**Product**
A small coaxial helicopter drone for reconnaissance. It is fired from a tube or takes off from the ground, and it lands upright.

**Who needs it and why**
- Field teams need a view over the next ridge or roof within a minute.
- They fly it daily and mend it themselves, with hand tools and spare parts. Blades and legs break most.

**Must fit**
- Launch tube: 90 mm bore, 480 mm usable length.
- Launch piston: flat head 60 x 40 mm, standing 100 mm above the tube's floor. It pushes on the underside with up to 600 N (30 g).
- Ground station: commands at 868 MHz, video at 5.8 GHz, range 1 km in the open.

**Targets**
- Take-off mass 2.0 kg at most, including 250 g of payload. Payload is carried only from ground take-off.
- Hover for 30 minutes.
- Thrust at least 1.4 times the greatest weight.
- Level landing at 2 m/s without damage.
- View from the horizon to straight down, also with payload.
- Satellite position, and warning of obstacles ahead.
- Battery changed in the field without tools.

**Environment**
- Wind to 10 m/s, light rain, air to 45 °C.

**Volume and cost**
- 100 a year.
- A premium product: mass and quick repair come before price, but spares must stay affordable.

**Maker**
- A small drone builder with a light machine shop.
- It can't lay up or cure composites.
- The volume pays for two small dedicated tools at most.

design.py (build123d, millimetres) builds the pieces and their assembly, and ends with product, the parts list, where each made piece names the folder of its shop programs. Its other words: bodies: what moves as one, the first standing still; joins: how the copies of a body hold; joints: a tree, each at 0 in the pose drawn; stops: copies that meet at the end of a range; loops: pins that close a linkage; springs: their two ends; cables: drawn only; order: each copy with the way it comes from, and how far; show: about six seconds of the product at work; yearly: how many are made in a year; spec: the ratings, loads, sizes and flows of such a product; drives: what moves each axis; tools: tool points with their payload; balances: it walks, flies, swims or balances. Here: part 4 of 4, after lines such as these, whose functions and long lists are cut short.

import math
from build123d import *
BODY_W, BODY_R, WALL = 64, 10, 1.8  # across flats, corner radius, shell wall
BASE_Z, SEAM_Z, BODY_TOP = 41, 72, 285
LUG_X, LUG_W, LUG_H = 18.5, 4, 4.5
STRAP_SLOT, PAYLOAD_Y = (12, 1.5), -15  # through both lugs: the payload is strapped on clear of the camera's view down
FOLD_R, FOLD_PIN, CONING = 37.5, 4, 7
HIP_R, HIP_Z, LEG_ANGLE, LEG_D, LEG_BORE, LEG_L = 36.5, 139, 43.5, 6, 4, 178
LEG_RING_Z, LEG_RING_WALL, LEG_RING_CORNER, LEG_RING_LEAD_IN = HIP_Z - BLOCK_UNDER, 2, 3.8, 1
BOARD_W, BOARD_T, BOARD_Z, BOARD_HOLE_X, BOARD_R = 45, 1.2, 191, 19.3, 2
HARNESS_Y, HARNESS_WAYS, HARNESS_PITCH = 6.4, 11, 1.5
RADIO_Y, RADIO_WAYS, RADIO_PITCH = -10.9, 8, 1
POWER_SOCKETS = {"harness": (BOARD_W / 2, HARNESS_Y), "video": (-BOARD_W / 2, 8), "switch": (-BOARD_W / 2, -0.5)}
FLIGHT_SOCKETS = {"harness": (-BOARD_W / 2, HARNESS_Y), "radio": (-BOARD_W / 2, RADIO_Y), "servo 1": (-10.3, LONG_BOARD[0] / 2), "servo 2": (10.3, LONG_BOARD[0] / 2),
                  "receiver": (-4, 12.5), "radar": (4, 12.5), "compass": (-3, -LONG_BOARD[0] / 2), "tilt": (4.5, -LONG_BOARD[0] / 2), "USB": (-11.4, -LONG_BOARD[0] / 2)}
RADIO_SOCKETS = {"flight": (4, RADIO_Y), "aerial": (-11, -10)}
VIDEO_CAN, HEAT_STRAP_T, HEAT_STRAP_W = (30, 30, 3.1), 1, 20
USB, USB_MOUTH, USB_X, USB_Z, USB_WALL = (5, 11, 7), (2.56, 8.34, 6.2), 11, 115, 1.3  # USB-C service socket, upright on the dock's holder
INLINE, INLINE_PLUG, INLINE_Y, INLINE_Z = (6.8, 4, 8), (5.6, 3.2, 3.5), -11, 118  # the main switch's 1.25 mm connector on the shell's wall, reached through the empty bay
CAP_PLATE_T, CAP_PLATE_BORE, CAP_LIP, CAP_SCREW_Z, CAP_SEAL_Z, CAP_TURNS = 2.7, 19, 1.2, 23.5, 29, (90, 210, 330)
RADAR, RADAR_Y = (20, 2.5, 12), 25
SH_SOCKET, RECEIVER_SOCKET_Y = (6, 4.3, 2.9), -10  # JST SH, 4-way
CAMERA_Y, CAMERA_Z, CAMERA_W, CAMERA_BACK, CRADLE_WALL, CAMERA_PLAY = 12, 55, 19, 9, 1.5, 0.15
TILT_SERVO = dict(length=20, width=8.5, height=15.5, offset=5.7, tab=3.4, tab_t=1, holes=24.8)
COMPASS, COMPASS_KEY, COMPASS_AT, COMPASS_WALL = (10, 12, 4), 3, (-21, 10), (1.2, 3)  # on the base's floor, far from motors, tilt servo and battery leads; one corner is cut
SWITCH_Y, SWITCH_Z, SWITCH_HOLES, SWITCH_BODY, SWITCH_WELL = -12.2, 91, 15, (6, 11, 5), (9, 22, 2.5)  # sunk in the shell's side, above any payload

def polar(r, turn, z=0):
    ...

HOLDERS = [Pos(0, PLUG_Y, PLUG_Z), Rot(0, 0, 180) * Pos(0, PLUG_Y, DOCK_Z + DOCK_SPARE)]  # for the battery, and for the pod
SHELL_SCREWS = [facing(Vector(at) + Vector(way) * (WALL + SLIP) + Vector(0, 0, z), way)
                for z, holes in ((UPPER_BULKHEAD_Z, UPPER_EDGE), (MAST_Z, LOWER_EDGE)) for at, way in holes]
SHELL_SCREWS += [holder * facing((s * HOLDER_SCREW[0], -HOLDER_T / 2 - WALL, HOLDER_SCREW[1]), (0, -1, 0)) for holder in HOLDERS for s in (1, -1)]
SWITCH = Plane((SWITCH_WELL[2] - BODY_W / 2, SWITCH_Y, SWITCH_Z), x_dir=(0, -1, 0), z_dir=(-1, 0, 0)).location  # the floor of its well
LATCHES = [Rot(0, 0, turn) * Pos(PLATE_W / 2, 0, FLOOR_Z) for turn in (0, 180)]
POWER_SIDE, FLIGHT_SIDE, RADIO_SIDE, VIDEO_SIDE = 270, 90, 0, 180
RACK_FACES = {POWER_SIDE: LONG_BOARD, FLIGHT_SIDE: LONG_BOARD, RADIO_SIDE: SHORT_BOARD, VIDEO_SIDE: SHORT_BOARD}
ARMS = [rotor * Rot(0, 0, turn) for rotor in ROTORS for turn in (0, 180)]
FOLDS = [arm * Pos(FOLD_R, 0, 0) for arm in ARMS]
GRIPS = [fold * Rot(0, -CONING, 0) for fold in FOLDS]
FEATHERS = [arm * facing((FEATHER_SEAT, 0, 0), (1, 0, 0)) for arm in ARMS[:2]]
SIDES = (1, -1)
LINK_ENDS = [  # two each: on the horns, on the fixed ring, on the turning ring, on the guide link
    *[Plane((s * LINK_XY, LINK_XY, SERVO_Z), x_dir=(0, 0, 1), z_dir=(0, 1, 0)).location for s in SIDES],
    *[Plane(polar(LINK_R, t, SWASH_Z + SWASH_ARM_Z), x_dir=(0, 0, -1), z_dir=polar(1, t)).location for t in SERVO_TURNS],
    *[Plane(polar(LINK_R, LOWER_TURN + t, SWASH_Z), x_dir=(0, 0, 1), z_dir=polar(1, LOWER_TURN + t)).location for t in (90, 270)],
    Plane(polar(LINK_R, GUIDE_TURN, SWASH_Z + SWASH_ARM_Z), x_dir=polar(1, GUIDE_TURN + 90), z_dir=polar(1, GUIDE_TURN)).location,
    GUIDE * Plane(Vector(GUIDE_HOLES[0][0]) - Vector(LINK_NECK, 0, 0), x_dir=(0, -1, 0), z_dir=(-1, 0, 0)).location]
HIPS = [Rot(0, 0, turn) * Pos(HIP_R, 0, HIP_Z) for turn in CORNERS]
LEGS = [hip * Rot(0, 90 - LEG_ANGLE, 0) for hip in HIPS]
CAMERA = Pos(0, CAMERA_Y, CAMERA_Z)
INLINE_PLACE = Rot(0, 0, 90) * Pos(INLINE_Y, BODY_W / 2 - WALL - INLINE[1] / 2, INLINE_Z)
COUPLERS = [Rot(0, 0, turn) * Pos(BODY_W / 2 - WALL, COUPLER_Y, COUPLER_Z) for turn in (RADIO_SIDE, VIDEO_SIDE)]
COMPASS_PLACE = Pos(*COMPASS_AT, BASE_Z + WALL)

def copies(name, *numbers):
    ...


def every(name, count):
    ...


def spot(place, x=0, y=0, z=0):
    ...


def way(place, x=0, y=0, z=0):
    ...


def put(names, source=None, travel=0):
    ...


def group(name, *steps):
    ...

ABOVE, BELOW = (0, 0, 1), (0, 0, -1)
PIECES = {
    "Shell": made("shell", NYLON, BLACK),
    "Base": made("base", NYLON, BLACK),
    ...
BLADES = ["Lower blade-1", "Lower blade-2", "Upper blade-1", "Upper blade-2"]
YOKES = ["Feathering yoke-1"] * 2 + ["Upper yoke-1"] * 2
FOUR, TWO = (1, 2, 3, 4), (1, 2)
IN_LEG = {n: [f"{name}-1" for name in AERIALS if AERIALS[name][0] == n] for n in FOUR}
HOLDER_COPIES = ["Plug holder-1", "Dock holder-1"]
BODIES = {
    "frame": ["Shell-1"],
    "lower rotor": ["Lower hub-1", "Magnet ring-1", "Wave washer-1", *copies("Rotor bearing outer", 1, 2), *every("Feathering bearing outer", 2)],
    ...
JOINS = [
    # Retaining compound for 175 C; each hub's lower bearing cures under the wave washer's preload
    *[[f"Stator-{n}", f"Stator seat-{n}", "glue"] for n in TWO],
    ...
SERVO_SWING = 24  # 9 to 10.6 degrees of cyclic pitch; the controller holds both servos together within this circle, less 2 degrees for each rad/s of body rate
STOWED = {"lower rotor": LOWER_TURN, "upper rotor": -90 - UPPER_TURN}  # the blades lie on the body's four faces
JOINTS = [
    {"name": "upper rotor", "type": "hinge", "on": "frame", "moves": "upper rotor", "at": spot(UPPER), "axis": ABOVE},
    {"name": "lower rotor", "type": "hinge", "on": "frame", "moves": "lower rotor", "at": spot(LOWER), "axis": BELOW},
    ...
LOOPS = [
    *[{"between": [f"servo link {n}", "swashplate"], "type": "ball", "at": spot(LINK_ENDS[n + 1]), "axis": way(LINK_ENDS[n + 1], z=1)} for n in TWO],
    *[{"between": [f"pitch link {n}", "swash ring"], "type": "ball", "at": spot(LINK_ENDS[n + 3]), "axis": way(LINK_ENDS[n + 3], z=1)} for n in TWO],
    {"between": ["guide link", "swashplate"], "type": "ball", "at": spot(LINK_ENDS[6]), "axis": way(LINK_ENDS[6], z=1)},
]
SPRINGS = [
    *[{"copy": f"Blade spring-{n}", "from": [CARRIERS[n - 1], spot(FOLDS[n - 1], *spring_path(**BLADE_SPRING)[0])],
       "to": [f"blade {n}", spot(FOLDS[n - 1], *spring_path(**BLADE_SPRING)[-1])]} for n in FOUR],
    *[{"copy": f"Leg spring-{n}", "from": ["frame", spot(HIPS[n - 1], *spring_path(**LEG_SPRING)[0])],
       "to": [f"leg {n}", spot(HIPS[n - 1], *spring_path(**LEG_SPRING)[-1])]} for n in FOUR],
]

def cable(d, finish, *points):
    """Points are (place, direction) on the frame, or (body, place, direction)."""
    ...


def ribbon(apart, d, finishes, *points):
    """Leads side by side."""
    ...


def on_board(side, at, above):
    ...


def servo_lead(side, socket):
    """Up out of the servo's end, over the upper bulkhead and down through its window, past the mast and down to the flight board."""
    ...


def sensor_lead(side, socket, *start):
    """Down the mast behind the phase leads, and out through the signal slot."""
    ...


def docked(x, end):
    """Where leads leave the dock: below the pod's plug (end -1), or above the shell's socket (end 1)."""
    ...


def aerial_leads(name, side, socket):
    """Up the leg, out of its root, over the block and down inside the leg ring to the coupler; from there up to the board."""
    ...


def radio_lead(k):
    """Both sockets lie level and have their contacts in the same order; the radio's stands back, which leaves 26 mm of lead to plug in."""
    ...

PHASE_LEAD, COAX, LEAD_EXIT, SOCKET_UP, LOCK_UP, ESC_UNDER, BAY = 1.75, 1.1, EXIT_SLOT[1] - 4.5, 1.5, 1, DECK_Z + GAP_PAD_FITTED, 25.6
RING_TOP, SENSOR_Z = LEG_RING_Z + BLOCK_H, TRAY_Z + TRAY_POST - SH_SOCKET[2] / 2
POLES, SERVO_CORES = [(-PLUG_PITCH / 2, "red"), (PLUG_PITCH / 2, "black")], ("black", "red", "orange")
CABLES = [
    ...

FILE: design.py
    *[cable(1.1, "grey", (on_board(POWER_SIDE, (BOARD_W / 2, y), LOCK_UP), (1, 0, 0)), ((28.9, -20, BOARD_Z + y), (0, 1, 0)), ((28.9, 20, BOARD_Z + y), (0, 1, 0)),
            (on_board(FLIGHT_SIDE, (-BOARD_W / 2, y), LOCK_UP), (-1, 0, 0))) for y in [HARNESS_Y + (k - HARNESS_WAYS // 2) * HARNESS_PITCH for k in range(HARNESS_WAYS)]],
    *[radio_lead(k) for k in range(RADIO_WAYS)],
    *ribbon((0, 0, 1), 1, ("red", "black"), (on_board(POWER_SIDE, POWER_SOCKETS["video"], SOCKET_UP), (-1, 0, 0)), ((-27.4, -22, BOARD_Z + POWER_SOCKETS["video"][1]), (0, 1, 0)),
            (on_board(VIDEO_SIDE, (VIDEO_CAN[0] / 2, POWER_SOCKETS["video"][1]), 2), (0, 1, 0))),
    servo_lead(1, "servo 1"), servo_lead(-1, "servo 2"),
    sensor_lead(1, "receiver", ((1.85, RECEIVER_SOCKET_Y, SENSOR_Z), (0, 1, 0)), ((1.85, -2, SENSOR_Z), (0, 1, 0)), ((1.85, 2.05, SENSOR_Z - 4.05), BELOW)),
    sensor_lead(-1, "radar", ((-1.85, RADAR_Y - SH_SOCKET[1], SENSOR_Z), (0, -1, 0)), ((-1.85, 3, SENSOR_Z), (0, -1, 0)), ((-1.85, -1.05, SENSOR_Z - 4.05), BELOW)),

    *ribbon((0.6, 0.4, 0.5), 0.7, SERVO_CORES, ((26, CAMERA_Y - TILT_SERVO["offset"] - TILT_SERVO["length"] / 2, CAMERA_Z), (0, -1, 0)), ((19.2, -12.5, 60), (-1, 0, 0.45)),
            ((12.4, -6, 65.5), (0, 1, 0.2)), ((12.4, 13, 66), (0, 1, 0)), ((6.5, 22.6, 65.5), (-0.7, 0.7, 0)), docked(3, -1)),
    *ribbon((0.75, 0, 0), 0.7, SERVO_CORES, docked(-3, 1), ((-3, BAY, LEG_RING_Z), ABOVE), ((-FLIGHT_SOCKETS["tilt"][0], BAY + 0.8, RING_TOP), (0, 0.1, 1)),
            (on_board(FLIGHT_SIDE, FLIGHT_SOCKETS["tilt"], SOCKET_UP), ABOVE)),
    cable(1.5, "grey", ("camera", spot(CAMERA, -CAMERA_W / 2, -2, 7.2), (-1, 0, 0)), ((-19, 3, CAMERA_Z + 3), (-0.5, -0.75, -0.45)), ((-27.5, 5, CAMERA_Z - 2), (-0.2, 1, -0.1)),
          ((-20.5, 16, CAMERA_Z + 5), (0.7, 0.35, 0.6)), ((-8.5, 22, 65), (0.8, 0.6, 0.1)), docked(-3, -1)),
    cable(1.5, "grey", docked(-5, 1), ((-8.5, BAY, LEG_RING_Z), ABOVE), ((-8.5, BAY + 0.6, RING_TOP), (0, 0.15, 1)), ((-12, 29, BOARD_Z - 17), (-0.55, 0, 0.85)),
          ((-21.5, 28.6, BOARD_Z - 10), (-1, -0.1, 0.15)), ((-27.2, 22, BOARD_Z - 9), (0, -1, 0)), (on_board(VIDEO_SIDE, (-VIDEO_CAN[0] / 2, -9), 1.8), (0, -1, 0))),
    cable(1, "black", (spot(COMPASS_PLACE, 3, 4, COMPASS[2]), ABOVE), ((-12.6, 19.5, 55), (0.5, 0.5, 0.7)), ((-7.5, 25.6, 62), (0.4, 0.35, 0.85)), docked(-5, -1)),
    cable(1, "black", docked(3, 1), ((3, BAY + 1, LEG_RING_Z), ABOVE), (on_board(FLIGHT_SIDE, FLIGHT_SOCKETS["compass"], SOCKET_UP), ABOVE)),
    cable(1.5, "black", ((USB_X, BAY, USB_Z + USB[1] / 2), ABOVE), ((9, BAY, LEG_RING_Z), ABOVE), ((9, BAY + 0.4, RING_TOP - 3), ABOVE),
          (on_board(FLIGHT_SIDE, FLIGHT_SOCKETS["USB"], SOCKET_UP), ABOVE)),
    *ribbon((0, 1.1, 0), 1, ("white", "white"), (spot(SWITCH, 0, SWITCH_BODY[1] / 2, 0.9 - WALL - SWITCH_BODY[2]), ABOVE),
            (spot(SWITCH, 0, SWITCH_WELL[1] / 2 + 1, 0.9 - WALL - SWITCH_BODY[2]), ABOVE), (spot(INLINE_PLACE, z=-INLINE[2]), ABOVE)),
    cable(1.3, "white", (spot(INLINE_PLACE, z=1.5), ABOVE), ((-BAY, -9.5, LEG_RING_Z), (0, 0.1, 1)), ((-BAY, -9.5, RING_TOP), (-0.15, -0.35, 1)), ((-29, -18.5, 175), (0, -0.45, 1)),
          ((-27, -24.6, BOARD_Z + POWER_SOCKETS["switch"][1] - 2.2), (0.5, -0.55, 0.65)), (on_board(POWER_SIDE, POWER_SOCKETS["switch"], SOCKET_UP), (1, 0, 0))),  # two-core
    *aerial_leads("Command aerial", RADIO_SIDE, on_board(RADIO_SIDE, RADIO_SOCKETS["aerial"], 0.6)),
    *aerial_leads("Video aerial", VIDEO_SIDE, on_board(VIDEO_SIDE, (-5, -VIDEO_CAN[1] / 2), 1.8)),
]


def link_end(n):
    return [f"Link end-{n}", f"Link ball-{n}"]


def bearing(name, n):
    return [f"{name} bearing inner-{n}", f"{name} bearing outer-{n}"]


def rotor_steps(n, hub):
    return [put(hub), put(bearing("Rotor", 2 * n), ABOVE, 25), put(f"Magnet ring-{n}", ABOVE, 20), put(f"Short spacer-{n + 1}", BELOW, 20),
            put(f"Wave washer-{n}", BELOW, 15), put(bearing("Rotor", 2 * n - 1), BELOW, 15)]


def stator_steps(n):
    return [put(f"Key-{n + 1}", (0, 1, 0), 30), group(f"stator {n}", put(f"Stator seat-{n}"), put(f"Stator-{n}", BELOW, 25)), put(f"@stator {n}", ABOVE, 70)]


def radial(name, places, first=1):
    return [put(f"{name}-{n}", way(place, z=1), 15) for n, place in enumerate(places, first)]


HANGING, HOLDER_SWING = [["Plug holder-1", "Power plug-1", *copies("Insert", 1, 2)], ["Dock holder-1", "Dock socket-1", "USB socket-1", *copies("Insert", 3, 4)]], 9

ORDER = [
    put("Lower bulkhead-1"), put("Mast-1", ABOVE, 15), put(every("Gap pad", 2), ABOVE, 10), put(every("Motor controller", 2), ABOVE, 10),
    put("Controller clamp-1", ABOVE, 15), put(every("Clamp screw", 2), ABOVE, 15),
    put(every("Post", 4), ABOVE, 10), put("Key-1", (0, 1, 0), 15),
    group("upper bulkhead", put("Upper bulkhead-1"), put("Guide post-1", ABOVE, 10), put(every("Guide screw", 2), BELOW, 15)), put("@upper bulkhead", ABOVE, 115),
    put("Long spacer-1", ABOVE, 110),
    group("swashplate", put("Swash fixed ring-1"), put(["Swash socket-1", "Swash ball-1"], ABOVE, 15),
          put(bearing("Swash", 1), ABOVE, 15), put("Swash turning ring-1", ABOVE, 15)), put("@swashplate", ABOVE, 105),
    put("Short spacer-1", ABOVE, 90),
    *[step for n, s in zip(TWO, SIDES) for step in (
        group(f"servo link {n}", put(link_end(n)), put(f"Link stud-{n}", ABOVE, 10), put(link_end(n + 2), ABOVE, 10)),
        group(f"servo {n}", put([f"Servo-{n}", f"Servo horn-{n}"]), put(f"@servo link {n}", (0, 1, 0), 10), put(f"Link screw-{n}", (0, 1, 0), 12)),
        put(f"@servo {n}", (s, 0, 0), 30), put(copies("Servo screw", 2 * n - 1, 2 * n), (0, 1, 0), 35))],
    *radial("Link screw", LINK_ENDS[2:4], 3),
    group("guide link", put(link_end(7)), put("Link stud-5", way(LINK_ENDS[6], x=1), 10), put(link_end(8), way(LINK_ENDS[6], x=1), 10)),
    put("@guide link", ABOVE, 100), *radial("Link screw", LINK_ENDS[6:], 7),
    put(copies("Post", 5, 6, 7, 8), ABOVE, 10),
    group("top ring", put("Top ring-1"), put("Top seal-1", BELOW, 10)), put("@top ring", ABOVE, 90), put(every("Tie screw", 4), ABOVE, 70),
    *[group(f"pitch link {n}", put(f"Pitch arm-{n}"), put(f"Pitch liner-{n}", way(ARMS[n - 1], x=1), 6),
            put(f"Link stud-{n + 2}", BELOW, 10), put(link_end(n + 4), BELOW, 10),
            put(f"Pitch bush-{n}", way(ARMS[n - 1], x=1), 10)) for n in TWO],
    group("yoke", put("Feathering yoke-1"), *[step for n in TWO for step in (
        put(f"@pitch link {n}", BELOW, 10), put(f"Pitch screw-{n}", way(ARMS[n - 1], x=-1), 12))]),
    group("lower rotor", *rotor_steps(1, "Lower hub-1"), *[put(bearing("Feathering", n), way(FEATHERS[n - 1], z=1), 20) for n in TWO], put("@yoke", BELOW, 20),
          *[put(f"Feathering pin-{n}", way(FEATHERS[n - 1], z=1), 35) for n in TWO]), put("@lower rotor", ABOVE, 95),
    *radial("Link screw", LINK_ENDS[4:6], 5),
    *stator_steps(1), put("Neck fairing-1", ABOVE, 65), put(every("Fairing screw", 3), ABOVE, 10),
    group("upper rotor", *rotor_steps(2, "Upper hub-1"), put("Upper yoke-1", BELOW, 15), put(every("Yoke screw", 4), BELOW, 20)), put("@upper rotor", ABOVE, 45),
    *stator_steps(2), put("Mast nut-1", ABOVE, 10), {"put": every("Motor plug", 6), "path": [[0, 0, 6], [0, -10, 0]]},
    group("cap plate", put("Cap plate-1"), *[put(f"Insert-{n}", polar(1, t), 8) for n, t in enumerate(CAP_TURNS, 5)],
          put("Cap seal-1", ABOVE, 10)), put("@cap plate", ABOVE, 35),
    put("Sensor tray-1", ABOVE, 15), put(every("Tray screw", 3), ABOVE, 20), put("Radar-1", ABOVE, 15),
    put("Satellite receiver-1", ABOVE, 10), put(every("Receiver screw", 4), ABOVE, 15), put("Cap-1", ABOVE, 45),
    *[put(f"Cap screw-{n}", polar(1, t), 12) for n, t in enumerate(CAP_TURNS, 1)],
    put("Battery rack-1", BELOW, 10), put(every("Rack screw", 3), BELOW, 70), put("Battery pad-2", BELOW, 65),
    *[step for k, (turn, board) in enumerate(zip(RACK_FACES, ("Power board", "Flight board", "Radio board", "Video transmitter"))) for step in (
        group(board.lower(), put(f"{board}-1"), put(copies("Damper", *range(4 * k + 1, 4 * k + 5)), polar(1, turn), 8)),
        put(f"@{board.lower()}", polar(1, turn), 15), put(copies("Board screw", *range(4 * k + 1, 4 * k + 5)), polar(1, turn), 15))],
    put(every("Thermal pad", 2), (-1, 0, 0), 5), put("Heat strap-1", (-1, 0, 0), 5),
    # Every lead is soldered or plugged to its board now, in the open; both holders hang on theirs
    *[step for n, half in zip(TWO, ("Power plug-1", "Dock socket-1")) for step in (
        group(f"holder {n}", put(HOLDER_COPIES[n - 1]), put(copies("Insert", 2 * n - 1, 2 * n), way(HOLDERS[n - 1], y=-1), 8), put(half, BELOW, 35),
              *[put("USB socket-1", (0, 1, 0), 10)] * (n == 2)), put(f"@holder {n}", way(HOLDERS[n - 1], y=-1), 15))],
    *[group(f"leg {n}", put(f"Leg block-{n}"), put(f"Leg spring-{n}", way(HIPS[n - 1], x=1), 15), put(f"Leg root-{n}", way(LEGS[n - 1], x=1), 20),
            put(f"Leg pin-{n}", way(HIPS[n - 1], y=1), 15), put(f"Leg-{n}", way(LEGS[n - 1], x=1), 25),
            *[put(part, way(LEGS[n - 1], x=1), LEG_L) for part in IN_LEG[n]],
            put(f"Foot-{n}", way(LEGS[n - 1], x=1), 15)) for n in FOUR],
    group("shell", put("Shell-1"), put("Leg ring-1", ABOVE, 155), put("Lamp window-1", (0, 1, 0), 5),
          {"put": ["Main switch-1"], "path": [[10, 0, 0], [0, 0, -40]]}, put(every("Switch screw", 2), (-1, 0, 0), 12),
          {"put": ["Inline socket-1"], "path": [[15, 0, 0], [0, 0, -60]]},
          *[{"put": [f"Aerial coupler-{n}"], "path": [way(COUPLERS[n - 1], x=-15), [0, 0, -60]]} for n in TWO]),
    # The holders swing inward on their leads while the leg ring passes, and are then screwed to the wall
    put("@shell", BELOW, 200) | {"aside": {part: way(HOLDERS[n - 1], y=HOLDER_SWING) for n in TWO for part in HANGING[n - 1]}},
    *radial("Shell screw", SHELL_SCREWS),
    *[step for n in FOUR for step in (put(f"@leg {n}", way(HIPS[n - 1], x=1), 20), put(copies("Block screw", 2 * n - 1, 2 * n), way(HIPS[n - 1], x=1), 20))],
    {"put": ["Inline plug-1"], "path": [[0, 0, 7], [15, 0, 0], [0, 0, -65]]},  # through the empty bay, like the aerials' plugs
    group("battery", put("Battery-1"), put("Battery handle-1", (0, -1, 0), 10), put("Battery socket-1", (0, -1, 0), 15)), put("@battery", BELOW, 155),
    group("base", put("Base-1"), put("Window-1", (0, 0.7071, -0.7071), 10), put("Compass-1", ABOVE, 30), put("Gasket-1", ABOVE, 5)),
    group("pod", put("Floor bulkhead-1"), put("Battery pad-1", ABOVE, 12), put("Dock plug-1", ABOVE, 10),
          *[step for n in TWO for step in (put(f"Latch-{n}", way(LATCHES[n - 1], x=1), 5), put(copies("Latch screw", 2 * n - 1, 2 * n), way(LATCHES[n - 1], x=1), 10))],
          put("Camera bracket-1", BELOW, 10), put(every("Bracket screw", 2), BELOW, 25),
          put(["Tilt servo-1", "Tilt shaft-1"], (1, 0, 0), 25), put(every("Tilt servo screw", 2), (1, 0, 0), 20), put("Camera cradle-1", (-1, 0, 0), 10),
          put("Cradle screw-1", (-1, 0, 0), 8), put("Camera-1", (0, 1, 0), 20), put("Camera screw-1", (-1, 0, 0), 10),
          put("@base", BELOW, 35), put(every("Base screw", 4), BELOW, 40)), put("@pod", BELOW, 60),
    *[step for n in FOUR for step in (
        group(f"grip {n}", put(f"Blade grip-{n}"), *[put(f"Fold bush-{2 * n - (s > 0)}", way(GRIPS[n - 1], y=s), 5) for s in SIDES]),
        put(f"Blade spring-{n}", way(FOLDS[n - 1], x=1), 15), put(f"@grip {n}", way(GRIPS[n - 1], x=1), 15),
        put(f"Hinge screw-{n}", way(FOLDS[n - 1], y=1), 28), put(f"Hinge nut-{n}", way(FOLDS[n - 1], y=-1), 8),
        group(f"blade {n}", put(BLADES[n - 1]), put(f"Root bush-{n}", way(GRIPS[n - 1], z=1), 5), *[put(f"Blade weight-{n}", way(GRIPS[n - 1], z=-1), 5)] * (n in TWO)),
        put(f"@blade {n}", way(GRIPS[n - 1], x=1), 15),
        put(f"Blade nut-{n}", way(GRIPS[n - 1], z=1), 6), put(f"Blade bolt-{n}", way(GRIPS[n - 1], z=-1), 12))],
]

product = {
    "name": "Tube-launched coaxial helicopter drone",
    "yearly": 100,
    "pieces": PIECES, "bodies": BODIES, "joins": JOINS, "joints": JOINTS, "loops": LOOPS, "springs": SPRINGS, "cables": CABLES, "order": ORDER,
    "stops": [*[{"joint": f"fold {n}", "at": 0, "between": [f"Blade grip-{n}", YOKES[n - 1]]} for n in FOUR],
              *[{"joint": f"leg {n}", "at": 0, "between": [f"Leg root-{n}", f"Leg block-{n}"]} for n in FOUR]],
    "drives": [  # a rotor takes 0.25 N m at 3900 rpm to hover 2 kg, and 0.42 at 5000 rpm, where both lift 32 N; it is governed to 5200 rpm
        *[{"joint": rotor, "by": [f"Stator-{n}", f"Magnet ring-{n}"], "rated": 0.3, "peak": 0.46, "speed": 31200} for n, rotor in zip(TWO, ("lower rotor", "upper rotor"))],
        *[{"joint": f"servo {n}", "by": [f"Servo-{n}", f"Servo horn-{n}"], "rated": 0.12, "peak": 0.36, "speed": 850} for n in TWO],
        {"joint": "camera tilt", "by": ["Tilt servo-1", "Tilt shaft-1"], "rated": 0.02, "peak": 0.07, "speed": 400}],
    "tools": [{"on": "Base-1", "at": [0, PAYLOAD_Y, BASE_Z - LUG_H], "payload_kg": 0.25}],
    "balances": True,  # it flies
    "show": [
        {"move": {"upper rotor": 180, "lower rotor": 0, "servo 1": 0, "servo 2": 0}, "seconds": 0.5},
        {"move": {"upper rotor": 900, "lower rotor": 720, "servo 1": SERVO_SWING, "servo 2": 0, "camera tilt": 45}, "seconds": 1.2, "steady": True},
        {"move": {"upper rotor": 1620, "lower rotor": 1440, "servo 1": -17, "servo 2": 17, "camera tilt": 90}, "seconds": 1.2, "steady": True},
        {"move": {"upper rotor": 2160 + STOWED["upper rotor"], "lower rotor": 1800 + STOWED["lower rotor"], "servo 1": 0, "servo 2": 0, "camera tilt": 0}, "seconds": 1.2},
        {"move": {f"{name} {n}": angle for name, angle in (("fold", 90 + CONING), ("leg", LEG_ANGLE)) for n in FOUR}, "seconds": 1},
        {"move": {f"{name} {n}": 0 for name in ("fold", "leg") for n in FOUR}, "seconds": 0.8}],
    "spec": {"grams": 1770,
             "volts": 14.4, "watts": 260, "run_hours": 0.5,  # in hover
             "loads": [{"joint": "leg 1", "newton_metres": 11},
                       {"on": "Base-1", "newtons": 600, "way": ABOVE, "at": [LUG_X, 0, BASE_Z - LUG_H]}]},  # a launch at 30 g: 15 m/s in 0.4 m
}
